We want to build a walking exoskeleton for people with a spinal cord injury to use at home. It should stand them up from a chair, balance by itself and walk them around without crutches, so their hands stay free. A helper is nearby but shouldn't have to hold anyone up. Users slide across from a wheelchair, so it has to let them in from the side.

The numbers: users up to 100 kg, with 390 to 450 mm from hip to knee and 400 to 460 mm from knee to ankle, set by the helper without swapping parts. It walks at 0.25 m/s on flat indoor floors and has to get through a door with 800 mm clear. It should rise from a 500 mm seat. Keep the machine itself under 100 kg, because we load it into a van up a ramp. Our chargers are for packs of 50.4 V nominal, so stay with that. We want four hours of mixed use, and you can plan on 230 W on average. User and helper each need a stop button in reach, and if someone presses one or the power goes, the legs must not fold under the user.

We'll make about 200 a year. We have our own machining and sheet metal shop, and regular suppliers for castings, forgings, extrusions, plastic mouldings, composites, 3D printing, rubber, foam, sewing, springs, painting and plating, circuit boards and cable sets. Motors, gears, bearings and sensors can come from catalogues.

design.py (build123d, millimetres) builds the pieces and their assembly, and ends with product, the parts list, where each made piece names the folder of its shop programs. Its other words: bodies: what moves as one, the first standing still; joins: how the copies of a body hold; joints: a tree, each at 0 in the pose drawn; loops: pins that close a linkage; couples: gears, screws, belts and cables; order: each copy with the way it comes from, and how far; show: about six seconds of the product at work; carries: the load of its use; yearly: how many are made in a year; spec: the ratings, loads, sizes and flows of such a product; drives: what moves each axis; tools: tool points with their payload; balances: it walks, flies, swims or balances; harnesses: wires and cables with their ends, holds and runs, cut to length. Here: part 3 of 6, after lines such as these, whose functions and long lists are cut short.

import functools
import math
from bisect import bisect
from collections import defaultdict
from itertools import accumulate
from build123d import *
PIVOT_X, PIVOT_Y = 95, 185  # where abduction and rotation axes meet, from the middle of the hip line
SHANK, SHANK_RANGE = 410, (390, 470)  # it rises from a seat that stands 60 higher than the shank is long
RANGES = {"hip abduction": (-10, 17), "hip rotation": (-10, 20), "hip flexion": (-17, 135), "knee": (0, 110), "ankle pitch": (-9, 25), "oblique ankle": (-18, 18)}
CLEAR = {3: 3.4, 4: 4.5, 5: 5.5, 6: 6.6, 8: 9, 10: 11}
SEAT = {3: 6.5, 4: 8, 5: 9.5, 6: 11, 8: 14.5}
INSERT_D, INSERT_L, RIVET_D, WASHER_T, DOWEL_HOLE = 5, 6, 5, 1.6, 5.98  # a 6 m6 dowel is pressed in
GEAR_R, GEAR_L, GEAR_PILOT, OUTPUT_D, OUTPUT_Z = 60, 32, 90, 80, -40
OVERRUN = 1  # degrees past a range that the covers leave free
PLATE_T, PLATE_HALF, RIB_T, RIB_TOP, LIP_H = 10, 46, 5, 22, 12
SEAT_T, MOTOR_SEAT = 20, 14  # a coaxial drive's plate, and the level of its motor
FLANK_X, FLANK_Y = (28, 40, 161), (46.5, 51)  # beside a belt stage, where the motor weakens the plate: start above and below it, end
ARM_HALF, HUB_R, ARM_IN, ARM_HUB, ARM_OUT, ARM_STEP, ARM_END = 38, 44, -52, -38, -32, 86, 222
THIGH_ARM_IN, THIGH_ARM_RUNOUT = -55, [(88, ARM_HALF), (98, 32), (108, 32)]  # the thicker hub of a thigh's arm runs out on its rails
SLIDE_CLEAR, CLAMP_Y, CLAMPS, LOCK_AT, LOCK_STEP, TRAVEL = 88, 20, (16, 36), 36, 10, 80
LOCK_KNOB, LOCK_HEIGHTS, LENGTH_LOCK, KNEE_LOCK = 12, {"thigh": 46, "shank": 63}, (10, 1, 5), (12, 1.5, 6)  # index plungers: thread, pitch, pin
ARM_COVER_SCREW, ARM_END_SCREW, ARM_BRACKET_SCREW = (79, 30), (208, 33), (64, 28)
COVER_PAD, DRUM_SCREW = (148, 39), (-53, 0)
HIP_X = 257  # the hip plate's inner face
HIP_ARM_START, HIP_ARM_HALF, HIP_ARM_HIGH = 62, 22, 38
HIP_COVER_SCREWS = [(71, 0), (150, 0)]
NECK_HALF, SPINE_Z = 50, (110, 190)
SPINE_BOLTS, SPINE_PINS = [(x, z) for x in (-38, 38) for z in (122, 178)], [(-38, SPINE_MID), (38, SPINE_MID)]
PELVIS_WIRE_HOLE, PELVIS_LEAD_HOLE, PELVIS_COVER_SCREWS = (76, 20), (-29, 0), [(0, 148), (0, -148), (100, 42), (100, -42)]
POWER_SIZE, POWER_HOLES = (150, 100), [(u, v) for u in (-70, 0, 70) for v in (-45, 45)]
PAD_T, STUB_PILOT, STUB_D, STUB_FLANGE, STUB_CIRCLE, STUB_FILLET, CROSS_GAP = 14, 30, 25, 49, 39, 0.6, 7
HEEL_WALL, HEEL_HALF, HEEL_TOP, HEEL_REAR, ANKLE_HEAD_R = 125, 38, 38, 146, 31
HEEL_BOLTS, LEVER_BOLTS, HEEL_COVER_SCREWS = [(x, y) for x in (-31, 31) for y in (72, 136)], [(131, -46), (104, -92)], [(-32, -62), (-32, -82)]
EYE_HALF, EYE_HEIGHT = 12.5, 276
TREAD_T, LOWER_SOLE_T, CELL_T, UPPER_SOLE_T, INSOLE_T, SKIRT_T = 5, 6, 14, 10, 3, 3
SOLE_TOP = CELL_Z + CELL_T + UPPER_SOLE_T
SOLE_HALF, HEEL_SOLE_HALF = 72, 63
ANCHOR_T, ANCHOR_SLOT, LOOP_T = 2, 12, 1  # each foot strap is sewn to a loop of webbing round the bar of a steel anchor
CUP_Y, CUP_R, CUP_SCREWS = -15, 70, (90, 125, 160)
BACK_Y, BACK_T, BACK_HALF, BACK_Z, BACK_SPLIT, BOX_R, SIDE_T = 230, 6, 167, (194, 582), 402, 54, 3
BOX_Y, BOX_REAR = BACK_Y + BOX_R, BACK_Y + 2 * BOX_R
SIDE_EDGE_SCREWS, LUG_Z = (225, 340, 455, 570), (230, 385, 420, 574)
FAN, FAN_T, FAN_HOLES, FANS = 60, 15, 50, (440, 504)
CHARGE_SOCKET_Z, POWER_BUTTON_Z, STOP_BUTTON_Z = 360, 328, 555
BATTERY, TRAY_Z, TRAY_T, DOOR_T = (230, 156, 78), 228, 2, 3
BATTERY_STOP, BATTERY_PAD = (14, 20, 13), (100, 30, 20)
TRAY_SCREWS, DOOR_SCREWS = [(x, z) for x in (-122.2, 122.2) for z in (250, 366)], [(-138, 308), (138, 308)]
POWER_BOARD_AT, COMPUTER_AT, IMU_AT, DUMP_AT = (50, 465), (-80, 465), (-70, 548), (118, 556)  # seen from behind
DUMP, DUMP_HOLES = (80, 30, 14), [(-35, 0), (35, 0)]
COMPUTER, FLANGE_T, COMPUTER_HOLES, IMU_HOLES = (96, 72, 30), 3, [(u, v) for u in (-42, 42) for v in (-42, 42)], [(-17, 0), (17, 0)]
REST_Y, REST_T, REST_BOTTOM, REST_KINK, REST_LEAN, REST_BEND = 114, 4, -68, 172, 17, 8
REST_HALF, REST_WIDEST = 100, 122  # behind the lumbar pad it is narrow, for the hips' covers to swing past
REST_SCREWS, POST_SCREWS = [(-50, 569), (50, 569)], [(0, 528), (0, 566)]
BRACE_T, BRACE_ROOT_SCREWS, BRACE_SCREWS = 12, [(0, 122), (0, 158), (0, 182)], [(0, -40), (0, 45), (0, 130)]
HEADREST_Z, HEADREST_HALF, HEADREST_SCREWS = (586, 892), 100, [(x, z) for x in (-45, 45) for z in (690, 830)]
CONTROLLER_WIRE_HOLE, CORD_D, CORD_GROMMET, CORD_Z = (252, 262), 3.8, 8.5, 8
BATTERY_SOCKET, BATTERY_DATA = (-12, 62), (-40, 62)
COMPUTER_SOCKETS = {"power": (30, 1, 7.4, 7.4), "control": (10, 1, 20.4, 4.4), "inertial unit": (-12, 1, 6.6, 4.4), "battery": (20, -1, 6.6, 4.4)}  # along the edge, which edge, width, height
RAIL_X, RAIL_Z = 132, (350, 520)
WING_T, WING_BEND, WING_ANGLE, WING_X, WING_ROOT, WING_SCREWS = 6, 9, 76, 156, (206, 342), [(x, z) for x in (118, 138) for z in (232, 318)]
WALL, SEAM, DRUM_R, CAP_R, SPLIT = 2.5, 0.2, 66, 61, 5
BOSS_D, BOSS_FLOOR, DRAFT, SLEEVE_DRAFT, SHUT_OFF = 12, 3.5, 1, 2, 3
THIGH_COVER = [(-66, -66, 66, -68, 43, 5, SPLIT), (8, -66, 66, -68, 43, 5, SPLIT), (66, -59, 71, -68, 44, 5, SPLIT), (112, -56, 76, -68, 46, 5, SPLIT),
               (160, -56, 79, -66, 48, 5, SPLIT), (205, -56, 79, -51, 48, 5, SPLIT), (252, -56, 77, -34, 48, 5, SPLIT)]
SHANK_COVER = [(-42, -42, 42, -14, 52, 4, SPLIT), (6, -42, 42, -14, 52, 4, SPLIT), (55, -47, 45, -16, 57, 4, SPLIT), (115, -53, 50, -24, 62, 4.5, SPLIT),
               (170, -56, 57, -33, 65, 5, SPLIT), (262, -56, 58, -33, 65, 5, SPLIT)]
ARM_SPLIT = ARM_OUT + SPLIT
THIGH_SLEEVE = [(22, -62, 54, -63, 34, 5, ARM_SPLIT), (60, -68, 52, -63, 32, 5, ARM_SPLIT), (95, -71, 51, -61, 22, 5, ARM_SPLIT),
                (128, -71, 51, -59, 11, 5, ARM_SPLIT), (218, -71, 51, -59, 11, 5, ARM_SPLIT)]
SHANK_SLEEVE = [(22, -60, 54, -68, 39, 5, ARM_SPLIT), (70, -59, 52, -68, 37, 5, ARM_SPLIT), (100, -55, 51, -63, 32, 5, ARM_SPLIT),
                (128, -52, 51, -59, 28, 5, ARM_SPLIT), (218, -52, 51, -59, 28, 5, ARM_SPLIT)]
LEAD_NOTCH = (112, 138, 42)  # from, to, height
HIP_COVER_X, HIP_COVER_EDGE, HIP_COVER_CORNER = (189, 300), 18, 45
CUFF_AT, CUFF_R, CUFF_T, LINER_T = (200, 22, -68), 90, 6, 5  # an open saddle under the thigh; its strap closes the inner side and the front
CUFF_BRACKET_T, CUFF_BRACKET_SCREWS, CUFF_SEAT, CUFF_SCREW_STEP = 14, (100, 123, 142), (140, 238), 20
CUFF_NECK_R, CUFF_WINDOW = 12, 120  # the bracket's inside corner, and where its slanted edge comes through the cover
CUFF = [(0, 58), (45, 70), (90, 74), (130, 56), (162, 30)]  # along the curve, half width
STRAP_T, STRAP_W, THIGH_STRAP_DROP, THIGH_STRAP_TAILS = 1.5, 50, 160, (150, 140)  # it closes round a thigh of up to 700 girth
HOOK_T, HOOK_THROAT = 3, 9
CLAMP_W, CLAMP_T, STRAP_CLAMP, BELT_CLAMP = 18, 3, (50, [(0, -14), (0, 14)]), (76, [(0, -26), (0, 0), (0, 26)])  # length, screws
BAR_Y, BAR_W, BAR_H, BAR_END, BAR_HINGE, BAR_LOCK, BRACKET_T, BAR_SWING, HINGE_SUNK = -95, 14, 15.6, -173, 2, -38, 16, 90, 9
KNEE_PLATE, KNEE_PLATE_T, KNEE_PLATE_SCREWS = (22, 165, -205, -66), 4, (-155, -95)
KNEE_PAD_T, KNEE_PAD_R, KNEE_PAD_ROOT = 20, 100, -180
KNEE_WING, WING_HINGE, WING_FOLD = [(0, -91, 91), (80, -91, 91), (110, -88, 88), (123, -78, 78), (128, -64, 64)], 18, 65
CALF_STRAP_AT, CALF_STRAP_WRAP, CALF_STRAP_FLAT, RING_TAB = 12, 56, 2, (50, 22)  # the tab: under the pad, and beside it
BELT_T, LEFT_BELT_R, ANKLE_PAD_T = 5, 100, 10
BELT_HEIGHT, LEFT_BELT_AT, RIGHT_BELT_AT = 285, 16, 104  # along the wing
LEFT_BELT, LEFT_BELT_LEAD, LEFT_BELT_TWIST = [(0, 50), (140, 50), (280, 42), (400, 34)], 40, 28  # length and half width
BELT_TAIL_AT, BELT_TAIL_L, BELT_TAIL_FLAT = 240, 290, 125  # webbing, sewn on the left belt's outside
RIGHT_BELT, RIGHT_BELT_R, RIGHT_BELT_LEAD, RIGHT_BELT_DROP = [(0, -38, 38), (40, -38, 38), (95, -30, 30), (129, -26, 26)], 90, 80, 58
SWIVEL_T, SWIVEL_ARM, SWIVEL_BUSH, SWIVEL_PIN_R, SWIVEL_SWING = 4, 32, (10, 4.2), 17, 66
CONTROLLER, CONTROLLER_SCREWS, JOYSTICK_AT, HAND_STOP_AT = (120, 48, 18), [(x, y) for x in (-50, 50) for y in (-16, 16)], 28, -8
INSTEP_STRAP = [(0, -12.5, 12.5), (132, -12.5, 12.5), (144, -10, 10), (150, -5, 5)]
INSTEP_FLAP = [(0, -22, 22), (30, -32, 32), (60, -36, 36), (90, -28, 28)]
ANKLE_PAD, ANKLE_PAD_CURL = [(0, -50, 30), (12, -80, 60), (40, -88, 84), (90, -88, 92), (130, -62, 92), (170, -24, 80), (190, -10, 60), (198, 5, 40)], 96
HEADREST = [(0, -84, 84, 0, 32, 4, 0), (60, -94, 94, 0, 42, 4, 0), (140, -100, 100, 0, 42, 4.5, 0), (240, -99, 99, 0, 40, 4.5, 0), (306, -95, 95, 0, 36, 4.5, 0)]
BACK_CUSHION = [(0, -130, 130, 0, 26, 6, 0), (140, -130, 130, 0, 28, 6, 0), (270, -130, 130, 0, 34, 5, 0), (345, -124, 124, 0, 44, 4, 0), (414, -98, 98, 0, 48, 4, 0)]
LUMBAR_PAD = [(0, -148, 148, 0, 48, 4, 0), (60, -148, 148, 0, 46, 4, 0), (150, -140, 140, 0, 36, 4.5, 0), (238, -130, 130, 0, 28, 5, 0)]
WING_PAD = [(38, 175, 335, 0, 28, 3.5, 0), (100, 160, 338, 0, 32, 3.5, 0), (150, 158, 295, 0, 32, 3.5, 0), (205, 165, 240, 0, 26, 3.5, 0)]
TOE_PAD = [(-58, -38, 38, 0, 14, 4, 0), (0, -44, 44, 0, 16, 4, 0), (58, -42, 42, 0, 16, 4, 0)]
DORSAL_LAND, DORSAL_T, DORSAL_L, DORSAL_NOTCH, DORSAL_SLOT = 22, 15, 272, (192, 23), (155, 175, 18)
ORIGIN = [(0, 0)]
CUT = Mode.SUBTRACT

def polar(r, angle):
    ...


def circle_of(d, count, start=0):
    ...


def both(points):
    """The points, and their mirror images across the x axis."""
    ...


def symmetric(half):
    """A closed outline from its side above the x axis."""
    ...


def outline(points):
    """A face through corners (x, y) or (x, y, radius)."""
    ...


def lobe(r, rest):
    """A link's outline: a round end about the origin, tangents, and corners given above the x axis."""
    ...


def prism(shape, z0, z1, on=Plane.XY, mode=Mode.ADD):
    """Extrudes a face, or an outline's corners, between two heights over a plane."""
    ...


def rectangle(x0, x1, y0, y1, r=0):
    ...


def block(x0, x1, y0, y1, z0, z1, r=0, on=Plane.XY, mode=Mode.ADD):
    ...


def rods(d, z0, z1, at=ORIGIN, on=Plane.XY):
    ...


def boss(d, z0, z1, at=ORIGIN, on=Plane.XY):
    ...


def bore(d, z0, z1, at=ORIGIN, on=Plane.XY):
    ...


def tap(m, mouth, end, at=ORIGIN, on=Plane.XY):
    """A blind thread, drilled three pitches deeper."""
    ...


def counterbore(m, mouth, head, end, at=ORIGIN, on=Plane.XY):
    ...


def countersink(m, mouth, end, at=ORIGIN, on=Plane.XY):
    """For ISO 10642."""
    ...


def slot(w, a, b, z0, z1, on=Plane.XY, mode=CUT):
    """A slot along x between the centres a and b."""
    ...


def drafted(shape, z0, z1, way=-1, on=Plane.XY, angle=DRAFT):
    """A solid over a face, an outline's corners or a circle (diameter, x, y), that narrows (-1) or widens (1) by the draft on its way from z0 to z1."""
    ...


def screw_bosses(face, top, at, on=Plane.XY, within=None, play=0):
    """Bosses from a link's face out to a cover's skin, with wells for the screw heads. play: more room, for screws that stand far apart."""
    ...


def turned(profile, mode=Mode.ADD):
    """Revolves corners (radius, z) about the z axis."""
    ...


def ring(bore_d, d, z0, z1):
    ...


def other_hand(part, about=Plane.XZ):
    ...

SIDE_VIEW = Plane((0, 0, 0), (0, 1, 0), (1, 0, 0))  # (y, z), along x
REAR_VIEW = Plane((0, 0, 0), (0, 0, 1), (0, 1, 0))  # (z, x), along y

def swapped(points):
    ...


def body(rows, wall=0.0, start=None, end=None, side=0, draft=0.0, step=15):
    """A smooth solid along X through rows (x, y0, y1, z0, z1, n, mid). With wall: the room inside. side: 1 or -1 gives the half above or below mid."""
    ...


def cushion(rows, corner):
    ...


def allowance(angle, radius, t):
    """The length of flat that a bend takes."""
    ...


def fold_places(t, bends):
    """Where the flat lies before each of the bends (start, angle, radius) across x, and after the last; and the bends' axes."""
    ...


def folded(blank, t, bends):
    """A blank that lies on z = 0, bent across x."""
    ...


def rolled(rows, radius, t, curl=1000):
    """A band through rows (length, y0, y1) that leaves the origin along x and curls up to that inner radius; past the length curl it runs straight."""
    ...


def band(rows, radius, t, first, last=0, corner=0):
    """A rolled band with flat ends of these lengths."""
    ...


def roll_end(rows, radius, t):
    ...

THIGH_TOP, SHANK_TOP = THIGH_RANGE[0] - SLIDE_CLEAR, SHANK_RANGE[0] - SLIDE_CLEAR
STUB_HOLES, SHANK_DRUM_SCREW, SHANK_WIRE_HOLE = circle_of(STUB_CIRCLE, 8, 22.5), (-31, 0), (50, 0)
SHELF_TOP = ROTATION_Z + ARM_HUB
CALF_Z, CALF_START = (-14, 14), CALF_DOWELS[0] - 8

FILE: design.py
ANKLE_PAD_R = CUP_R - 4 - ANKLE_PAD_T


def make_left_ankle_pad():
    return other_hand(make_right_ankle_pad())


def make_right_ankle_pad():
    return rolled(ANKLE_PAD, ANKLE_PAD_R, ANKLE_PAD_T, ANKLE_PAD_CURL)


HEEL_RIM, HEEL_BACK = 62, 160


def heel_body(less):
    solid = drafted(rectangle(-200, 35.5 - less, less - 67.5, 130, 27 - less), HEEL_RIM, HEEL_BACK - less, on=REAR_VIEW)
    return solid.fillet(24 - less, solid.faces().sort_by(Axis.Y)[-1].edges())


def heel_trim():
    """The cover is open toward the sole and toward the lever."""
    return drafted(rectangle(SOLE_TOP + 0.5, 50, -80, 27), HEEL_RIM, HEEL_BACK + 1, on=REAR_VIEW)


def make_left_heel_cover():
    with BuildPart() as part:
        add(heel_body(0))
        add(heel_body(WALL), mode=CUT)
        add(heel_trim(), mode=Mode.INTERSECT)
        screw_bosses(HEEL_REAR, HEEL_BACK - 1, swapped(HEEL_COVER_SCREWS), REAR_VIEW)
    return part.part


def make_right_heel_cover():
    return other_hand(make_left_heel_cover(), Plane.YZ)


TOE_LEG, TOE_R, TOE_LEAN = 32, 30, 20
BUCKLE_T, STRAP_SEAT = 2, ANCHOR_T + LOOP_T
TOE_TOP = 2 * (SOLE_HALF + SKIRT_T - TOE_R) + BUCKLE_T + STRAP_SEAT
TOE_BENDS = [(TOE_LEG, 90, TOE_R), (TOE_LEG + allowance(90, TOE_R, STRAP_T) + TOE_TOP, 90, TOE_R)]


def toe_strap_blank():
    """Anchored at the inside of the foot; its tongue runs into the buckle at the outside."""
    with BuildPart() as part:
        bend, tongue = TOE_BENDS[1][0], INSTEP_STRAP[0][2]
        end = bend + allowance(90, TOE_R, STRAP_T) + TOE_LEG - 6
        prism(symmetric([(ANCHOR_SLOT, tongue), (ANCHOR_SLOT + 9, tongue, 4), (TOE_LEG - 1, STRAP_W / 2, 4), (bend - 40, STRAP_W / 2, 10), (bend - 12, tongue, 10), (end, tongue, 4)]), 0, STRAP_T)
    return part.part


def make_toe_strap():
    return folded(toe_strap_blank(), STRAP_T, TOE_BENDS)


def make_toe_pad():
    return cushion(TOE_PAD, 22)


FLAP_R, FLAP_ROOT, FLAP_TAB, FLAP_CORNER, FLAP_RIVET, INSTEP_R = 45, 13, 34, 12, 8, 28


def make_instep_flap():
    with BuildPart() as part:
        band(INSTEP_FLAP, FLAP_R, BELT_T, FLAP_ROOT, FLAP_TAB, FLAP_CORNER)
        bore(RIVET_D + 0.1, 0, BELT_T, [(FLAP_RIVET, 0)], Plane(roll_end(INSTEP_FLAP, FLAP_R, BELT_T)))
    return part.part


def make_instep_strap():
    with BuildPart() as part:
        band(INSTEP_STRAP, INSTEP_R, STRAP_T, FLAP_ROOT)
    return part.part


def make_ratchet_buckle():
    with BuildPart() as part:
        block(-8, 26, -15, 15, 0, BUCKLE_T, r=3)
        prism([(6, BUCKLE_T), (26, BUCKLE_T), (26, 12, 3), (12, 14, 4)], -15, 15, Plane.XZ)
        block(5, 27, -13, 13, BUCKLE_T, BUCKLE_T + 3, mode=CUT)
        bore(CLEAR[5], 0, BUCKLE_T)
    return part.part


# ================================================================ Leg covers; the left ones
# Each is moulded open toward its seam. Its "notches" open toward the seam too; its "windows" are cut from the outside.
def half_shell(rows, side, start=None):
    add(body(rows, start=start, side=side, draft=DRAFT))
    add(body(rows, WALL, start=start, side=side, draft=DRAFT), mode=CUT)


def mid_wall(rows, start=None):
    return body(rows, WALL / 2, start=start, draft=DRAFT if start else SLEEVE_DRAFT)


def cover_screws(face, out, at, within):
    screw_bosses(face, face + 90 * out, at, within=within)


DRUM_END, FOLD_Z = (DRUM_R, "barrel"), -36


def lock_window(top, z):
    return drafted((LOCK_KNOB + 2, top - LOCK_AT, 0), z - 8, z + 8, 1)


def make_left_thigh_outer_cover():
    with BuildPart() as part:
        half_shell(THIGH_COVER, 1, DRUM_END)
        room = mid_wall(THIGH_COVER, DRUM_END)
        cover_screws(RIB_TOP, 1, both([COVER_PAD]), room)
        cover_screws(PLATE_T, 1, [DRUM_SCREW], room)
        add(lock_window(THIGH_TOP, LOCK_HEIGHTS["thigh"]), mode=CUT)
    return part.part

def thigh_windows():
    """For the cuff's bracket, and for the shank's sleeve from straight to fully bent."""
    bent, y = Plane.XY.rotated((0, 0, 180 + RANGES["knee"][1] + OVERRUN)), FLANK_Y[1]
    bracket = drafted(rectangle(CUFF_WINDOW, CUFF_SEAT[1] + 0.8, y - 0.8, y + CUFF_BRACKET_T + 0.8, 1.5), -25, -90, 1)
    return [bracket, drafted((2 * CAP_R + 3, 0, 0), FOLD_Z, -90, 1), drafted(rectangle(-120, 14, -140, 100), FOLD_Z, -90, 1), drafted(rectangle(0, 160, -55.5, 55.5), FOLD_Z, -90, 1, bent)]


def make_left_thigh_inner_cover():
    with BuildPart() as part:
        half_shell(THIGH_COVER, -1, DRUM_END)
        add(thigh_windows(), mode=CUT)
        cover_screws(0, -1, both([COVER_PAD]), mid_wall(THIGH_COVER, DRUM_END))
    return part.part


ANKLE_END = (-SHANK_COVER[0][0], "barrel")


def calf_notch(start, y, z, side):
    """Where the calf bracket passes through a cover's rear wall."""
    return drafted(rectangle(start, 290, *sorted((y * 40, y * 70))), z + SPLIT - side * 2, z + CALF_Z[side > 0] + side)


def shank_notches(side):
    calf = calf_notch(CALF_START - 1, -1, 0, side)
    if side > 0:
        return [calf, drafted(rectangle(LEAD_NOTCH[0], LEAD_NOTCH[1], -70, -30), SPLIT - 2, LEAD_NOTCH[2])]  # the actuators' leads come in here
    return [calf, drafted([(-60, 61), (-60, -70), (58.5, -70), (58.5, 22, 20), (20.5, 61)], SPLIT + 2, -40)]  # room for the ankle cross


def make_left_shank_outer_cover():
    with BuildPart() as part:
        half_shell(SHANK_COVER, 1, ANKLE_END)
        room = mid_wall(SHANK_COVER, ANKLE_END)
        cover_screws(RIB_TOP, 1, both([COVER_PAD]), room)
        cover_screws(PAD_T, 1, [SHANK_DRUM_SCREW], room)
        add([lock_window(SHANK_TOP, LOCK_HEIGHTS["shank"]), *shank_notches(1)], mode=CUT)
    return part.part


def make_left_shank_inner_cover():
    with BuildPart() as part:
        half_shell(SHANK_COVER, -1, ANKLE_END)
        cover_screws(0, -1, both([COVER_PAD]), mid_wall(SHANK_COVER, ANKLE_END))
        add(shank_notches(-1), mode=CUT)
    return part.part


FOLDS = {"thigh": (90 + RANGES["hip flexion"][0] - OVERRUN, DRUM_R + 1, DRUM_R + 1), "shank": (180 - RANGES["knee"][1] - OVERRUN, 61.5, 58.5)}  # the joint's closest angle; half widths of the link above
SLEEVES = {"thigh": THIGH_SLEEVE, "shank": SHANK_SLEEVE}
ARMS = {"thigh": ("Thigh arm", THIGH_ARM_IN), "shank": ("Limb arm", ARM_IN)}  # each limb's arm, and its face at the inner sleeve's upper screws
OUTER_SLEEVE_SCREWS = [(ARM_COVER_SCREW[0], y) for y in (0, -ARM_COVER_SCREW[1])]
CALF_SLOT_START = SHANK_RANGE[0] - EYE_HEIGHT - 8
BRACKET_X = (ARM_BRACKET_SCREW[0] - BRACKET_T / 2, ARM_BRACKET_SCREW[0] + BRACKET_T / 2)


def sleeve_notches(limb, side):
    bend, near, far = FOLDS[limb]
    z0, z1, r = ARM_SPLIT - 2 * side, 70 if side > 0 else FOLD_Z - 1, DRUM_R + 2 + (side > 0)
    notches = [drafted((2 * r, 0, 0), z0, z1), drafted([(0, r), (0, -r), (66, -near - (side > 0)), (112, -far - (side > 0)), (200, -far - (side > 0)), (200, r)], z0, z1, on=Plane.XY.rotated((0, 0, bend)))]
    if limb == "thigh":  # for the hip's cover, when the trunk leans forward to stand up
        notches.append(drafted(rectangle(0, 60, -r, r), z0, z1, on=Plane.XY.rotated((0, 0, 90 + RANGES["hip flexion"][1] + OVERRUN))))
    else:
        notches.append(calf_notch(CALF_SLOT_START, 1, ARM_OUT, side))
        notches += [drafted(rectangle(BRACKET_X[0] - 1.2, BRACKET_X[1] + 1.2, -80, -30), z0, ARM_IN - 12.5)] * (side < 0)
    return notches


def sleeve_cap(limb, less):
    """Over the joint's output."""
    inner, r, edge = SLEEVES[limb][0][3] + less, CAP_R - less, 10 - less
    return Solid.revolve(Plane.XZ * outline([(0, inner), (r - 0.5, inner, edge), (r, FOLD_Z - 1), (0, FOLD_Z - 1)]), 360, Axis.Z)


def sleeve(limb, side):
    """The upper half of a limb's cover, which slides in the lower."""
    rows = SLEEVES[limb]
    add(body(rows, side=side, draft=SLEEVE_DRAFT))
    if side < 0:
        add(sleeve_cap(limb, 0))
        add(sleeve_cap(limb, WALL), mode=CUT)
    add(body([(rows[0][0] + 3.5, *rows[0][1:]), *rows[1:]], WALL, side=side, draft=SLEEVE_DRAFT), mode=CUT)
    add(sleeve_notches(limb, side), mode=CUT)
    if side < 0:
        room = mid_wall(rows)
        cover_screws(ARMS[limb][1], -1, both([ARM_COVER_SCREW]), room)
        cover_screws(ARM_IN, -1, both([ARM_END_SCREW]), room)
        for y in (CLAMP_Y, -CLAMP_Y):  # a key reaches the clamp screws here
            slot(7, (SLIDE_CLEAR + CLAMPS[0], y), (SLIDE_CLEAR + CLAMPS[1] + TRAVEL, y), -90, ARM_IN)
    else:
        slot(LOCK_KNOB + 1, (SLIDE_CLEAR + LOCK_AT, 0), (SLIDE_CLEAR + LOCK_AT + TRAVEL, 0), ARM_SPLIT, 70)  # for the length lock's knob
        cover_screws(ARM_HUB, 1, OUTER_SLEEVE_SCREWS, mid_wall(rows))


def make_left_thigh_outer_sleeve():
    with BuildPart() as part:
        sleeve("thigh", 1)
    return part.part


def make_left_thigh_inner_sleeve():
    with BuildPart() as part:
        sleeve("thigh", -1)
    return part.part


def make_left_shank_outer_sleeve():
    with BuildPart() as part:
        sleeve("shank", 1)
    return part.part


def make_left_shank_inner_sleeve():
    with BuildPart() as part:
        sleeve("shank", -1)
    return part.part


def hip_body(less, side):
    """Half of the shape round the rotation drive, the hip arm and the flexion drive."""
    (x0, x1), r = HIP_COVER_X, DRUM_R - less
    x0, x1, rear, front = x0 + less, x1 - less, PIVOT_Y + r, PIVOT_Y - r
    with BuildSketch(mode=Mode.PRIVATE) as plan:
        with BuildLine():
            FilletPolyline((PIVOT_X, front), (x0, front), (x0, -90), radius=30 + less)
            Line((x0, -90), (x1, -90))
            FilletPolyline((x1, -90), (x1, rear), (PIVOT_X, rear), radius=HIP_COVER_CORNER - less)
            ThreePointArc((PIVOT_X, rear), (PIVOT_X - r, PIVOT_Y), (PIVOT_X, front))
        make_face()
    nose = Solid.extrude(SIDE_VIEW * lobe(r, [(300, r)]), (320, 0, 0))
    solid = drafted(plan.sketch.face(), 0, r + 5).intersect(nose).solids()[0]
    top = [f for f in solid.faces() if f.normal_at().Z > 0.3]
    solid = solid.fillet(HIP_COVER_EDGE - less, [e for f in top for e in f.edges() if sum(e in g.edges() for g in top) == 1 and e.center().Z > 1])
    return solid if side > 0 else solid.mirror(Plane.XY)


HIP_NOTCH = 160


def hip_cuts(side):
    """Notches and windows, with room for the thigh's sleeve to swing."""
    face, r = HIP_X + FOLD_Z, CAP_R + 1.5
    if side > 0:
        cable = drafted(rectangle(50, 80, -11, 11), -2, 28, on=Plane((PIVOT_X, PIVOT_Y, 0), (*polar(1, HIP_NOTCH), 0), (0, 0, 1)), angle=SHUT_OFF)  # the leg cable comes in here
        return [cable, drafted(rectangle(150, face + 3.6, -90, 32), -2, 70, angle=SHUT_OFF), *rods(2 * r, 150, face, on=SIDE_VIEW)], []
    swing = Solid.extrude(SIDE_VIEW * outline([(-90, 2), (r, 2), (r + 18, -70), (-90, -70)]), (320, 0, 0)).intersect(drafted(rectangle(150, face, -95, 120), 3, -75, 1, angle=SHUT_OFF)).solids()[0]
    bracket = [(0, 100), (PIVOT_X + GEAR_R + 2, 100), (PIVOT_X + GEAR_R + 2, PIVOT_Y + 20), (PIVOT_X + GEAR_R + 14, 270), (0, 270)]
    shelf = [(PIVOT_X - 23, PIVOT_Y + 45), (PIVOT_X + 66, PIVOT_Y + 45), (PIVOT_X + 66, 265), (PIVOT_X - 23, 265)]  # the cover comes off past the hip bracket
    return [], [swing, drafted(bracket, SHELF_TOP + 2, -80, 1, angle=SHUT_OFF), drafted(shelf, 3, SHELF_TOP - 1, 1, angle=SHUT_OFF)]


def hip_cover(side):
    with BuildPart() as part:
        add(hip_body(0, side))
        add(hip_body(WALL, side), mode=CUT)
        block(0, 320, -80, 270, -SEAM, SEAM, mode=CUT)
        add(sum(hip_cuts(side), []), mode=CUT)
        screw_bosses(side * HIP_ARM_HIGH, side * (DRUM_R - 1), [(PIVOT_X + x, PIVOT_Y + y) for x, y in HIP_COVER_SCREWS])
    return part.part


def make_left_hip_top_cover():
    return hip_cover(1)


def make_left_hip_bottom_cover():
    return hip_cover(-1)


def make_right_hip_top_cover():
    return other_hand(hip_cover(1), Plane.YZ)


def make_right_hip_bottom_cover():
    return other_hand(hip_cover(-1), Plane.YZ)


def make_right_thigh_outer_cover():
    return other_hand(make_left_thigh_outer_cover())


def make_right_thigh_inner_cover():
    return other_hand(make_left_thigh_inner_cover())


def make_right_thigh_outer_sleeve():
    return other_hand(make_left_thigh_outer_sleeve())


def make_right_thigh_inner_sleeve():
    return other_hand(make_left_thigh_inner_sleeve())


def make_right_shank_outer_cover():
    return other_hand(make_left_shank_outer_cover())


def make_right_shank_inner_cover():
    return other_hand(make_left_shank_inner_cover())


def make_right_shank_outer_sleeve():
    return other_hand(make_left_shank_outer_sleeve())


def make_right_shank_inner_sleeve():
    return other_hand(make_left_shank_inner_sleeve())


PELVIS_RIM, PELVIS_TOP = 2 - GEAR_L, 82


def pelvis_body(less):
    r, neck, top = DRUM_R + 0.5 - less, NECK_HALF + 13 - less, SPINE_Z[1] + 4 - less
    with BuildSketch(mode=Mode.PRIVATE) as plan:
        with BuildLine():
            Line((-r, PIVOT_X), (-r, -PIVOT_X))
            ThreePointArc((-r, -PIVOT_X), (0, -PIVOT_X - r), (r, -PIVOT_X))
            FilletPolyline((r, -PIVOT_X), (r, -neck), (top, -neck), (top, neck), (r, neck), (r, PIVOT_X), radius=[22 + less, 16 - less, 16 - less, 22 + less])
            ThreePointArc((r, PIVOT_X), (0, PIVOT_X + r), (-r, PIVOT_X))
        make_face()
    solid = drafted(plan.sketch.face(), PELVIS_RIM, PELVIS_TOP - less)
    return solid.fillet(12 - less, solid.faces().sort_by(Axis.Z)[-1].edges())


def make_pelvis_cover():
    """x is up, z to the rear"""
    with BuildPart() as part:
        add(pelvis_body(0))
        add(pelvis_body(WALL), mode=CUT)
        screw_bosses(SEAT_T, PELVIS_TOP - 1, PELVIS_COVER_SCREWS, play=0.7)
    return part.part


# ================================================================ Thigh cuff and knee restraint
CUFF_TABS, CUFF_CORNER, LINER_TAB, HOOK_SLOT, STRAP_AT = (62, 24), 8, 44, (-57, -48, -26, 26), 12
CUFF_SCREWS = [(CUFF_AT[1] - FLANK_Y[1] - CUFF_BRACKET_T / 2, (k - 1.5) * CUFF_SCREW_STEP) for k in range(4)]
CUFF_ROWS = [(u, -w, w) for u, w in CUFF]
LINER_ROWS = [(round(u * (CUFF_R - LINER_T / 2) / (CUFF_R + CUFF_T / 2), 1), -w, w) for u, w in CUFF]
STRAP_SCREWS = [(STRAP_AT + x, y) for x, y in STRAP_CLAMP[1]]


def make_cuff_bracket():
    """From the thigh plate's front edge, round the sleeve and out through the cover."""
    with BuildPart() as part:
        (x, _, z), start, end, (low, high) = CUFF_AT, CUFF_BRACKET_SCREWS[0] - 9, FLANK_X[2] - 4, CUFF_SEAT
        prism([(start, RIB_TOP, 4), (end, RIB_TOP, 4), (end, -30, CUFF_NECK_R), (high, -30, 3), (high, z), (low, z), (start, z + low - start, 12)], 0, CUFF_BRACKET_T)
        bore(CLEAR[6], 0, CUFF_BRACKET_T, [(u, PLATE_T / 2) for u in CUFF_BRACKET_SCREWS])
        tap(6, z, z + 16, [(CUFF_BRACKET_T / 2, x + v) for _, v in CUFF_SCREWS], REAR_VIEW)
    return part.part


def make_thigh_cuff():
    with BuildPart() as part:
        band(CUFF_ROWS, CUFF_R, CUFF_T, *CUFF_TABS, CUFF_CORNER)
        countersink(6, CUFF_T, 0, CUFF_SCREWS)
        block(*HOOK_SLOT, 0, CUFF_T, mode=CUT)  # for the strap's hook
        bore(5, 0, CUFF_T, STRAP_SCREWS, Plane(roll_end(CUFF, CUFF_R, CUFF_T)))
    return part.part


def make_cuff_liner():
    with BuildPart() as part:
        band(LINER_ROWS, CUFF_R - LINER_T, LINER_T, LINER_TAB)
    return part.part


STRAP_TURN = round(math.degrees(CUFF[-1][0] / (CUFF_R + CUFF_T / 2)))
STRAP_FOLD = CUFF_TABS[1] + allowance(STRAP_TURN, 5, STRAP_T) + THIGH_STRAP_DROP
HAIRPIN = allowance(180, STRAP_T, STRAP_T)
STRAP_BENDS = [(CUFF_TABS[1], -STRAP_TURN, 5), (STRAP_FOLD, -180, STRAP_T), (STRAP_FOLD + HAIRPIN + THIGH_STRAP_TAILS[0], 180, STRAP_T)]


def thigh_strap_blank():
    """It hangs from the cuff's inner end, doubled back through its buckle, with its spare length folded down again."""
    with BuildPart() as part:
        block(0, STRAP_FOLD + 2 * HAIRPIN + sum(THIGH_STRAP_TAILS), -STRAP_W / 2, STRAP_W / 2, 0, STRAP_T, r=4)
        bore(CLEAR[5], 0, STRAP_T, STRAP_SCREWS)
    return part.part


def make_thigh_strap():
    return folded(thigh_strap_blank(), STRAP_T, STRAP_BENDS)


def clamp_bar(length, screws):
    """It squeezes the whole width of a strap or belt, so that the holes in the cloth bear no load."""
    with BuildPart() as part:
        block(-CLAMP_W / 2, CLAMP_W / 2, -length / 2, length / 2, 0, CLAMP_T, r=4)
        bore(CLEAR[5], 0, CLAMP_T, screws)
    return part.part


def make_strap_clamp():
    return clamp_bar(*STRAP_CLAMP)


def make_belt_clamp():
    return clamp_bar(*BELT_CLAMP)


def make_strap_buckle():
    """The throat of its hook turns freely on the cuff's bar, 5 x 6, and on the belt's ring."""
    with BuildPart() as part:
        near, far = -HOOK_T, -HOOK_T - HOOK_THROAT
        block(-14, 12, -29, 29, -8, 0, r=4)
        block(-9, -3, -25, 25, -8, 0, r=2, mode=CUT)
        prism([(-14, near), (-14, 0), (-40, 0, 6), (-40, far - HOOK_T, 6), (-25, far - HOOK_T), (-25, far), (HOOK_T - 40, far, 3), (HOOK_T - 40, near, 3)], -24, 24, Plane.XZ)
    return part.part


BAR_X = BRACKET_X[1] + 0.2
BAR_STOPS = [(BAR_Y + BAR_W / 2 + 3, BAR_LOCK - 17), (BAR_Y - 14, BAR_HINGE + BAR_W / 2 + 3)]  # shut, open


def make_left_knee_bracket():
    with BuildPart() as part:
        rear, front, top = BAR_Y + 14, BAR_Y - 20, BAR_HINGE + 16
        prism([(36, ARM_IN), (36, ARM_IN - 8, 2), (-20, ARM_IN - 12, 20), (BAR_Y - 10, ARM_IN - 12, 24), (BAR_Y - 10, BAR_HINGE - 20, 20), (front, BAR_HINGE - 4, 12), (front, top, 6), (rear, top, 10),
               (rear, ARM_SPLIT, 12), (-ARM_HALF - 3.5, ARM_SPLIT, 3), (-ARM_HALF - 3.5, ARM_IN, 3.5)], *BRACKET_X, SIDE_VIEW)
        block(front - 10, rear + 1, BAR_LOCK - 11, top + 10, BRACKET_X[0], BRACKET_X[1] - PLATE_T, 6.5, SIDE_VIEW, CUT)
        counterbore(5, ARM_IN - 13, ARM_IN - 5, ARM_IN, both([ARM_BRACKET_SCREW]))
        floor, hinge = BRACKET_X[1] - HINGE_SUNK, [(BAR_Y, BAR_HINGE)]
        boss(16, floor - 11, floor, hinge, SIDE_VIEW)
        bore(8, floor, BRACKET_X[1], hinge, SIDE_VIEW)  # for the shoulder of an ISO 7379 8 x 25
        bore(6, floor - 11, floor, hinge, SIDE_VIEW)
        bore(KNEE_LOCK[0], *BRACKET_X, [(BAR_Y, BAR_LOCK)], SIDE_VIEW)
        bore(DOWEL_HOLE, *BRACKET_X, BAR_STOPS, SIDE_VIEW)
    return part.part


def make_right_knee_bracket():
    return other_hand(make_left_knee_bracket())


def make_knee_bar():
    """x runs outward from the hinge's axis, z."""
    with BuildPart() as part:
        slot(BAR_W, (BAR_END - BAR_HINGE + BAR_W / 2, 0), (0, 0), -BAR_H / 2, BAR_H / 2, mode=Mode.ADD)
        bore(8, -BAR_H, BAR_H)
        bore(KNEE_LOCK[2] + 0.2, -BAR_H, BAR_H, [(BAR_LOCK - BAR_HINGE, 0)])
        bore(5, -BAR_W, BAR_W, [(0, z - BAR_HINGE) for z in KNEE_PLATE_SCREWS], REAR_VIEW)
    return part.part


def make_knee_plate():
    """x runs inward from its outer edge."""
    with BuildPart() as part:
        top, bottom, inner, outer = KNEE_PLATE
        block(0, outer - inner, (top - bottom) / 2, (bottom - top) / 2, 0, KNEE_PLATE_T, r=18)
        countersink(5, KNEE_PLATE_T, 0, both([(outer - z, (top + bottom) / 2 - BAR_X - BAR_H / 2) for z in KNEE_PLATE_SCREWS]))
    return part.part


def make_knee_pad():
    with BuildPart() as part:
        half = KNEE_WING[0][2]
        prism(symmetric([(KNEE_PAD_ROOT - KNEE_PLATE[3], half, 18), (-0.5, half)]), 0, KNEE_PAD_T)
    return part.part


def make_knee_wing():
    """It hangs on a strip of webbing, and pads the inside of the knee; the calf strap holds it folded."""
    with BuildPart() as part:
        band(KNEE_WING, KNEE_PAD_R, KNEE_PAD_T, WING_HINGE)
    return part.part


def make_wing_hinge():
    with BuildPart() as part:
        block(6 - WING_HINGE, WING_HINGE - 6, -80, 80, KNEE_PAD_T, KNEE_PAD_T + STRAP_T, r=3)
    return part.part


CALF_STRAP_TURNS = [(way * angle, r) for k, way in enumerate((1, -1, 1, -1)) for angle, r in ((CALF_STRAP_WRAP, KNEE_PAD_R - (1 + 3 * k) * STRAP_T), (180, STRAP_T))][:-1]
*CALF_STRAP_STARTS, CALF_STRAP_L = accumulate([CALF_STRAP_FLAT, *(allowance(*turn, STRAP_T) + CALF_STRAP_FLAT for turn in CALF_STRAP_TURNS)])
CALF_STRAP_BENDS = [(x, *turn) for x, turn in zip(CALF_STRAP_STARTS, CALF_STRAP_TURNS)]


def calf_strap_blank():
    """Hook-and-loop webbing, bonded along the wing's inner face, with the rest stowed in three folds. It goes round the calf, through the ring beside the knee pad, and shuts on itself"""
    with BuildPart() as part:
        block(0, CALF_STRAP_L, -STRAP_W / 2, STRAP_W / 2, 0, STRAP_T)
    return part.part


def make_calf_strap():
    return folded(calf_strap_blank(), STRAP_T, CALF_STRAP_BENDS)


RING_TAB_BENDS = [(RING_TAB[0], 90, STRAP_T)]


def ring_tab_blank():
    """Bonded to the knee plate, it comes out round the pad's edge and holds the calf strap's ring in its end"""
    with BuildPart() as part:
        block(0, sum(RING_TAB) + allowance(90, STRAP_T, STRAP_T), -STRAP_W / 2, STRAP_W / 2, 0, STRAP_T)
    return part.part


def make_ring_tab():
    return folded(ring_tab_blank(), STRAP_T, RING_TAB_BENDS)


# ================================================================ Back unit, in the pelvis's frame
BACK_FACE = Plane((0, BACK_Y + BACK_T, 0), (-1, 0, 0), (0, 1, 0))  # seen from behind
RAIL_SCREWS = [(s * RAIL_X, z) for s in (1, -1) for z in (RAIL_Z[0] + 12, RAIL_Z[1] - 12)]


def about(centre, points):
    return [(centre[0] + u, centre[1] + v) for u, v in points]


def make_back_plate():
    with BuildPart() as part:
        low, top = BACK_Z
        half = [(NECK_HALF + 5, SPINE_Z[0] - 5, 8), (NECK_HALF + 5, low, 30), (BACK_HALF, low), (BACK_HALF, top)]
        prism([*half, *((-x, *rest) for x, *rest in reversed(half))], -BACK_T, 0, BACK_FACE)
        wings = [(s * x, z) for s in (1, -1) for x, z in WING_SCREWS]
        for d, at in ((CLEAR[8], SPINE_BOLTS + SPINE_PINS), (6, wings + REST_SCREWS + POST_SCREWS), (5, RAIL_SCREWS + TRAY_SCREWS),
                      (3, about(POWER_BOARD_AT, POWER_HOLES) + about(COMPUTER_AT, COMPUTER_HOLES) + about(IMU_AT, IMU_HOLES) + about(DUMP_AT, DUMP_HOLES))):
            bore(d, -BACK_T, 0, at, BACK_FACE)
        countersink(6, 0, -BACK_T, BRACE_ROOT_SCREWS, BACK_FACE)
        for s in (1, -1):
            tap(3, s * BACK_HALF, s * (BACK_HALF - 8.5), [(BACK_Y + BACK_T / 2, z) for z in SIDE_EDGE_SCREWS], SIDE_VIEW)
    return part.part


GRILLE = [*ORIGIN, *circle_of(21, 6), *circle_of(42, 12)]
FAN_SCREWS = circle_of(FAN_HOLES * math.sqrt(2), 4, 45)


def side_plate(fans):
    with BuildPart() as part:
        r = BOX_R + SIDE_T
        prism(Pos(BOX_Y, BACK_Z[1]) * Rot(0, 0, -90) * lobe(r, [(BACK_Z[1] - BACK_Z[0], r, 6)]), 0, SIDE_T, SIDE_VIEW)
        bore(CLEAR[3], 0, SIDE_T, [(BACK_Y + BACK_T / 2, z) for z in SIDE_EDGE_SCREWS], SIDE_VIEW)
        bore(CLEAR[4], 0, SIDE_T, HOUSING_SCREWS, SIDE_VIEW)
        for z in FANS:
            bore(7.5, 0, SIDE_T, about((BOX_Y, z), GRILLE), SIDE_VIEW)
            if fans:
                bore(CLEAR[4], 0, SIDE_T, about((BOX_Y, z), FAN_SCREWS), SIDE_VIEW)
        if fans:
            bore(16.2, 0, SIDE_T, [(BOX_Y, CHARGE_SOCKET_Z), (BOX_Y, POWER_BUTTON_Z)], SIDE_VIEW)
        else:
            bore(CORD_GROMMET, 0, SIDE_T, [CONTROLLER_WIRE_HOLE], SIDE_VIEW)
    return part.part


def make_left_side_plate():
    return side_plate(True)


def make_right_side_plate():
    return side_plate(False)


LUG, CURL_R = 16, BOX_R - WALL
HOOD_BENDS, HOUSING_BENDS = [(BACK_Z[1] + SEAM, 180, CURL_R)], [(BOX_REAR - 6, 90, 6 - WALL)]
HOUSING_SCREWS = [(BOX_REAR - WALL - LUG / 2, z) for z in LUG_Z]


def make_housing_lug():
    """Bonded inside the hood and the battery housing, it takes an insert"""
    with BuildPart() as part:
        block(-LUG / 2, LUG / 2, -LUG / 2, LUG / 2, -10, 0)
        bore(INSERT_D, -10, 0)
    return part.part


def hood_blank():
    """x is the height."""
    with BuildPart() as part:
        block(BACK_SPLIT + SEAM, HOOD_BENDS[0][0] + allowance(180, CURL_R, WALL) + 0.1, -BACK_HALF, BACK_HALF, 0, WALL)
        bore(22.4, 0, WALL, [(STOP_BUTTON_Z, 0)])
    return part.part


def make_hood():
    return folded(hood_blank(), WALL, HOOD_BENDS)


BATTERY_Z = TRAY_Z + BATTERY[1] / 2
DOOR_HALF = (BATTERY[0] / 2 + 10, BATTERY[1] / 2 + 6)


def battery_housing_blank():
    """x runs back along its floor, then up."""
    with BuildPart() as part:
        (start, angle, radius), front = HOUSING_BENDS[0], BACK_Y + BACK_T + SEAM
        up = lambda z: start + allowance(angle, radius, WALL) + z - BACK_Z[0] - 6
        block(front, up(BACK_SPLIT - SEAM), -BACK_HALF, BACK_HALF, 0, WALL)
        block(up(BATTERY_Z - DOOR_HALF[1]), up(BATTERY_Z + DOOR_HALF[1]), -DOOR_HALF[0], DOOR_HALF[0], 0, WALL, r=4, mode=CUT)
        block(front - 10, BOX_Y + 24, -24, 24, 0, WALL, r=8, mode=CUT)  # the leg cables go down into the spine here
        bore(CLEAR[4], 0, WALL, [(up(z), x) for x, z in DOOR_SCREWS])
    return part.part


def make_battery_housing():
    return folded(battery_housing_blank(), WALL, HOUSING_BENDS)


def make_battery_door():
    with BuildPart() as part:
        w, h = DOOR_HALF
        block(-w - 22, w + 22, -h - 5, h + 5, 0, DOOR_T, r=10)
        bore(CLEAR[4], 0, DOOR_T, [(x, z - BATTERY_Z) for x, z in DOOR_SCREWS])
    return part.part


def make_battery_pad():
    """It stands on edge on the door, and is squeezed by a quarter against the battery"""
    with BuildPart() as part:
        length, high, t = BATTERY_PAD
        block(-length / 2, length / 2, 0, high, -t / 2, t / 2)
    return part.part


def make_battery_stop():
    """At each end of the battery."""
    with BuildPart() as part:
        r, (high, floor) = BATTERY_STOP[0] / 2, BATTERY_STOP[1:]
        turned([(CLEAR[5] / 2, 0), (r, 0), (r, high - 2), (r - 1, high), (SEAT[5] / 2, high), (SEAT[5] / 2, floor), (CLEAR[5] / 2, floor)])
    return part.part


TRAY_RELIEF = 9  # round the tips of the wings' inner screws; the lower one runs across the bend
TRAY_HALF, TRAY_LIP, TRAY_WEB = 128, BATTERY[2] - 12, BATTERY[1] + 0.5 - 2 * TRAY_T
TRAY_BENDS = [(0, 90, TRAY_T), (allowance(90, TRAY_T, TRAY_T) + TRAY_WEB, 90, TRAY_T)]


def battery_tray_blank():
    """The shelf, the web and the upper lip"""
    with BuildPart() as part:
        bend = allowance(90, TRAY_T, TRAY_T)
        block(-TRAY_LIP, 2 * bend + TRAY_WEB + 30, -TRAY_HALF, TRAY_HALF, 0, TRAY_T, r=6)
        bore(CLEAR[5], 0, TRAY_T, [(bend + z - TRAY_Z - TRAY_T, x) for x, z in TRAY_SCREWS])
        block(bend + 24, bend + TRAY_WEB - 24, -90, 90, 0, TRAY_T, r=12, mode=CUT)
        (low, x), (high, _) = ((bend + z - TRAY_Z - TRAY_T, x) for x, z in WING_SCREWS[:2])
        for y in (x, -x):
            block(-TRAY_RELIEF, low + TRAY_RELIEF, y - TRAY_RELIEF / 2, y + TRAY_RELIEF / 2, 0, TRAY_T, r=2, mode=CUT)
            bore(TRAY_RELIEF, 0, TRAY_T, [(high, y)])
    return part.part


def make_battery_tray():
    return folded(battery_tray_blank(), TRAY_T, TRAY_BENDS)


def make_battery():
    with BuildPart() as part:
        w, h, t = BATTERY
        block(-w / 2, w / 2, -h / 2, h / 2, 0, t)
        fillet(part.edges(), 4)
        x, y = BATTERY_SOCKET
        block(x - 7, x + 7, y - 3, y + 3, t - 8, t, mode=CUT)  # XT60
        x, y = BATTERY_DATA
        block(x - 3.3, x + 3.3, y - 2.2, y + 2.2, t - 6, t, mode=CUT)  # JST GH 4
    return part.part


def make_computer():
    with BuildPart() as part:
        w, h, t = COMPUTER
        block(-w / 2, w / 2, -w / 2, w / 2, 0, FLANGE_T, r=4)
        block(-w / 2, w / 2, -h / 2, h / 2, FLANGE_T, t)
        for k in range(-4, 5):
            block(-w / 2, w / 2, 8 * k - 1, 8 * k + 1, t, t + 12)
        bore(CLEAR[3], 0, FLANGE_T, COMPUTER_HOLES)
        for u, edge, wide, high in COMPUTER_SOCKETS.values():
            block(u - wide / 2, u + wide / 2, *sorted((edge * h / 2, edge * (h / 2 - 6))), (t - high) / 2, (t + high) / 2, mode=CUT)
    return part.part


def make_inertial_unit():
    with BuildPart() as part:
        block(-22, 22, -12, 12, 0, FLANGE_T, r=3)
        block(-12, 12, -12, 12, FLANGE_T, 11)
        bore(CLEAR[3], 0, FLANGE_T, IMU_HOLES)
    return part.part


def make_dump_resistor():
    """The back plate is its heat sink"""
    with BuildPart() as part:
        l, w, t = DUMP
        block(-l / 2, l / 2, -w / 2, w / 2, 0, FLANGE_T)
        block(10 - l / 2, l / 2 - 10, -w / 2, w / 2, FLANGE_T, t)
        bore(CLEAR[3], 0, FLANGE_T, DUMP_HOLES)
    return part.part


def make_fan():
    with BuildPart() as part:
        block(-FAN / 2, FAN / 2, -FAN / 2, FAN / 2, 0, FAN_T, r=4)
        bore(FAN - 3, 0, FAN_T)
        boss(26, 1, FAN_T)
        for k in range(7):
            prism([(10, -3), (FAN / 2 - 1, 2), (FAN / 2 - 2, 9), (10, 3)], 4, FAN_T - 3, Plane.XY.rotated((0, 0, 360 * k / 7)))
        bore(4, 0, FAN_T, FAN_SCREWS)
    return part.part


def make_charge_socket():
    with BuildPart() as part:
        turned([(0, -22), (8, -22), (8, 0), (10.5, 0), (10.5, 3), (6, 3), (6, -8), (0, -8)])
    return part.part


def make_power_button():
    """Its face lies 3 deep in its collar, so that a hand that takes hold of the side plate doesn't press it."""
    with BuildPart() as part:
        turned([(0, -26), (8, -26), (8, 0), (10.5, 0), (10, 6), (7.5, 6), (7, 2), (6, 2), (6, 3), (0, 3)])
    return part.part


def make_stop_button():
    with BuildPart() as part:
        turned([(0, -30), (11, -30), (11, 0), (15, 0), (15, 8), (9, 8), (9, 14), (20, 14), (20, 22, 5), (0, 25)])
    return part.part


# ================================================================ Rests, wings and belts
LEAN = math.radians(REST_LEAN)
LEAN_L = (BACK_Y - REST_Y - (2 * REST_BEND + REST_T) * (1 - math.cos(LEAN))) / math.sin(LEAN)
REST_BENDS = [(REST_KINK, -REST_LEAN, REST_BEND), (REST_KINK + allowance(REST_LEAN, REST_BEND, REST_T) + LEAN_L, REST_LEAN, REST_BEND)]

REST_PLACES = fold_places(REST_T, REST_BENDS)[0]


def backrest_blank():
    """x is up, z to the front."""
    with BuildPart() as part:
        flat = lambda z: (REST_PLACES[2].inverse() * Pos(z, 0, REST_Y - BACK_Y)).position.X
        kink, top = REST_BENDS[1][0], flat(BACK_Z[1])
        prism(symmetric([(REST_BOTTOM + 6, REST_HALF, 24), (kink - 150, REST_HALF, 60), (kink - 70, REST_WIDEST, 40), (kink - 14, 84, 8), (top, 84, 10)]), 0, REST_T)
        block(kink - 50, top + 10, -27, 27, 0, REST_T, r=6, mode=CUT)
        bore(CLEAR[6], 0, REST_T, [(flat(z), x) for x, z in REST_SCREWS])
        countersink(5, REST_T, 0, swapped(SPINE_PINS + BRACE_SCREWS))
    return part.part


def make_backrest_plate():
    return folded(backrest_blank(), REST_T, REST_BENDS)


REST_POST_L = BACK_Y - REST_Y


def make_backrest_post():
    """Its M8 end goes through the back plate into the spine"""
    with BuildPart() as part:
        turned([(0, -20), (3.2, -20), (4, -19.2), (4, -3), (3.1, -3), (3.1, 0), (10, 0), (10, REST_POST_L), (0, REST_POST_L)])
        tap(5, REST_POST_L, REST_POST_L - 15)
        bore(6, -10, 10, [(0, 40)], SIDE_VIEW)  # for a tommy bar
    return part.part


def make_lumbar_brace():
    """Between the hip drives, it carries the backrest's foot, against which the knee plates press the pelvis"""
    with BuildPart() as part:
        low, foot, top = SPINE_Z[0], REST_BOTTOM + 14, REST_KINK - 10
        prism([(BACK_Y, low), (BACK_Y, BACK_Z[0]), (BACK_Y - 30, BACK_Z[0], 10), (REST_Y, top), (REST_Y, foot), (REST_Y + 20, foot, 8), (REST_Y + 58, low, 30)], -BRACE_T / 2, BRACE_T / 2, SIDE_VIEW)
        prism([(REST_Y + 24, low + 22, 6), (BACK_Y - 28, low + 22, 6), (BACK_Y - 28, top + 10, 6), (REST_Y + 24, top - 12, 6)], -BRACE_T, BRACE_T, SIDE_VIEW, CUT)
        tap(6, BACK_Y, BACK_Y - 16, swapped(BRACE_ROOT_SCREWS), REAR_VIEW)
        tap(5, REST_Y, REST_Y + 14, swapped(BRACE_SCREWS), REAR_VIEW)
    return part.part


FRONT_FACE = Plane((0, BACK_Y, 0), (0, 0, 1), (0, -1, 0))  # x is up, z to the front


def make_headrest_plate():
    with BuildPart() as part:
        low, top = HEADREST_Z
        prism(symmetric([(POST_SCREWS[0][1] - 14, 25, 8), (low + 55, 25, 20), (low + 55, HEADREST_HALF - 22, 20), (top - 16, HEADREST_HALF - 22, 26)]), 0, BACK_T)
        bore(CLEAR[6], 0, BACK_T, swapped(POST_SCREWS))
        bore(4, 0, BACK_T, swapped(HEADREST_SCREWS))
    return part.part


def headrest_body(less):
    low, top, half = HEADREST_Z[0] + 49, HEADREST_Z[1] - 6, HEADREST_HALF - 8
    solid = drafted(rectangle(low + less, top - less, less - half, half - less, 28 - less), BACK_T, less - 22)
    return solid.fillet(14 - less, solid.faces().sort_by(Axis.Z)[0].edges())


def post_notch():
    return drafted(rectangle(HEADREST_Z[0] + 40, HEADREST_Z[0] + 59, -45, 45), BACK_T + 2, -0.3)


def make_headrest_shell():
    with BuildPart() as part:
        add(headrest_body(0))
        add([headrest_body(WALL), post_notch()], mode=CUT)
        screw_bosses(0, -21, swapped(HEADREST_SCREWS))
    return part.part


def make_headrest():
    return cushion(HEADREST, 32)


def make_lumbar_pad():
    return cushion(LUMBAR_PAD, 18)


def cushion_relief():
    """Where the backrest turns upright behind the cushion."""
    return Solid.extrude(Plane.XZ.offset(-150) * outline([(LEAN_L - 35, -2), (LEAN_L + 30, 24), (LEAN_L + 30, -2)]), (0, -300, 0))


def make_back_cushion():
    with BuildPart() as part:
        add(cushion(BACK_CUSHION, 26))
        prism([(-10, DORSAL_LAND), (DORSAL_L + 2, DORSAL_LAND), (DORSAL_L + 30, 60), (-10, 60)], -150, 150, Plane.XZ, CUT)
        add(cushion_relief(), mode=CUT)
        start, half = DORSAL_NOTCH
        extrude(Pos(0, 0, 4) * outline(rectangle(start + 2, DORSAL_L - 2, 2 - half, half - 2, 8)), DORSAL_LAND, taper=-3, mode=CUT)
    return part.part


def make_dorsal_pad():
    with BuildPart() as part:
        start, half = DORSAL_NOTCH
        prism(symmetric([(4, 116, 16), (start, 112, 80), (DORSAL_L, 96, 30), (DORSAL_L, half, 24), (start, half, 8)]), 0, DORSAL_T)
        block(*DORSAL_SLOT[:2], -DORSAL_SLOT[2], DORSAL_SLOT[2], 0, DORSAL_T, r=4, mode=CUT)
    return part.part


def make_strap_rail():
    with BuildPart() as part:
        length = RAIL_Z[1] - RAIL_Z[0]
        prism([(0, 0), (24, 0), (28, 6, 3), (length - 28, 6, 3), (length - 24, 0), (length, 0), (length, 18, 8), (0, 18, 8)], -10, 10, Plane.XZ)
        counterbore(5, 18, 11, 0, [(12, 0), (length - 12, 0)])
    return part.part


WING_BENDS = [(WING_X, WING_ANGLE, WING_BEND)]
WING_START = WING_X + allowance(WING_ANGLE, WING_BEND, WING_T)
WING_PLACE = fold_places(WING_T, WING_BENDS)[0][1] * Pos(WING_START, 0, 0)
BELT_TAB = 12  # behind a clamp's screws
WING_THREADS = {1: (5, about((LEFT_BELT_AT, BELT_HEIGHT), BELT_CLAMP[1])), -1: (6, [(RIGHT_BELT_AT, BELT_HEIGHT)])}
SWIVEL_PIN, = about((RIGHT_BELT_AT, -BELT_HEIGHT), [polar(SWIVEL_PIN_R, RIGHT_BELT_DROP - 180 - SWIVEL_SWING / 2)])


def wing_blank(side):
    with BuildPart() as part:
        (u0, a0, b0), (u1, a1, b1), (u2, a2, b2), (u3, a3, b3) = (r[:3] for r in WING_PAD)
        (low, top), root, (m, holes) = WING_ROOT, WING_SCREWS[0][0] - 12, WING_THREADS[side]
        edge = [(8, low, 6), (u0, a0 + 4, 20), (u2, a2, 60), (u3, a3, 24), (u3, b3, 24), (u1, b1 - 6, 40), (8, top, 6)]
        prism([(root, top, 6), (root, low, 6), *((WING_START + u, y, r) for u, y, r in edge)], 0, WING_T)
        bore(CLEAR[6], 0, WING_T, WING_SCREWS)
        bore(m, 0, WING_T, about((WING_START, 0), holes))
    return part.part if side > 0 else other_hand(part.part)


def make_left_wing():
    return folded(wing_blank(1), WING_T, WING_BENDS)


def make_right_wing():
    plate = folded(wing_blank(-1), WING_T, WING_BENDS)
    with BuildPart() as part:
        add(plate)
        bore(DOWEL_HOLE, 0, WING_T, [SWIVEL_PIN], Plane(WING_PLACE))
    return part.part


def make_left_wing_pad():
    return cushion(WING_PAD, 22)


def make_right_wing_pad():
    return cushion([(x, -y1, -y0, *rest) for x, y0, y1, *rest in WING_PAD], 22)


def wound(rows):
    """A straight strip's rows (length, half width), when it is rolled about an axis that lies aslant."""
    along, across = polar(1, LEFT_BELT_TWIST)
    return [(s * along, s * across - w / along, s * across + w / along) for s, w in rows]


def on_twist(points):
    return [tuple((Rot(0, 0, LEFT_BELT_TWIST) * Pos(*p)).position)[:2] for p in points]


LEFT_BELT_ROWS, BELT_TAIL_ROWS = wound(LEFT_BELT), wound([(0, STRAP_W / 2), (BELT_TAIL_L, STRAP_W / 2)])
LEFT_BELT_ROOT = [(0, LEFT_BELT_ROWS[0][1]), (0, LEFT_BELT_ROWS[0][2]), *on_twist(both([(-LEFT_BELT_LEAD - BELT_TAB, LEFT_BELT[0][1])]))]
LEFT_BELT_SCREWS, RIGHT_BELT_SCREWS = on_twist(about((-LEFT_BELT_LEAD, 0), BELT_CLAMP[1])), about((-RIGHT_BELT_LEAD, 0), BELT_CLAMP[1])
BELT_TAIL_R, BELT_TAIL_CURL = LEFT_BELT_R - STRAP_T, polar(BELT_TAIL_L - BELT_TAIL_FLAT, LEFT_BELT_TWIST)[0]


def make_left_belt():
    with BuildPart() as part:
        add(rolled(LEFT_BELT_ROWS, LEFT_BELT_R, BELT_T))
        prism(LEFT_BELT_ROOT, 0, BELT_T)
        bore(CLEAR[5], 0, BELT_T, LEFT_BELT_SCREWS)
    return part.part


def make_belt_tail():
    return rolled(BELT_TAIL_ROWS, BELT_TAIL_R, STRAP_T, BELT_TAIL_CURL)


def make_belt_swivel():
    """The right belt's clamp screws into it, and a pin of the wing runs in its slot"""
    with BuildPart() as part:
        half = BELT_CLAMP[0] / 2
        prism(lobe(SWIVEL_PIN_R + 8, [(SWIVEL_ARM - CLAMP_W / 2, half, 6), (SWIVEL_ARM + CLAMP_W / 2, half, 6)]), 0, SWIVEL_T)
        bore(SWIVEL_BUSH[0] + 0.2, 0, SWIVEL_T)
        with BuildSketch():
            SlotArc(Edge.make_circle(SWIVEL_PIN_R, Plane.XY, 180.4 - SWIVEL_SWING / 2, 179.6 + SWIVEL_SWING / 2), 6.3)
        extrude(amount=SWIVEL_T, mode=CUT)
        bore(5, 0, SWIVEL_T, about((SWIVEL_ARM, 0), BELT_CLAMP[1]))
    return part.part


def make_swivel_bush():
    return ring(6.4, SWIVEL_BUSH[0], 0, SWIVEL_BUSH[1])


def make_swivel_washer():
    return ring(6.4, 18, 0, WASHER_T)


def make_belt_ring():
    with BuildPart() as part:
        block(-4, 16, -30, 30, -4, 0, r=6)
        block(0, 12, -26, 26, -4, 0, r=2, mode=CUT)
    return part.part


CONTROLLER_PLACE = roll_end(RIGHT_BELT, RIGHT_BELT_R, BELT_T) * Pos(CONTROLLER[0] / 2 + 2, 0, BELT_T)


def make_right_belt():
    with BuildPart() as part:
        band(RIGHT_BELT, RIGHT_BELT_R, BELT_T, RIGHT_BELT_LEAD + BELT_TAB, CONTROLLER[0] + 2)
        bore(CLEAR[5], 0, BELT_T, RIGHT_BELT_SCREWS)
        bore(3.6, -BELT_T, 0, CONTROLLER_SCREWS, Plane(CONTROLLER_PLACE))
    return part.part
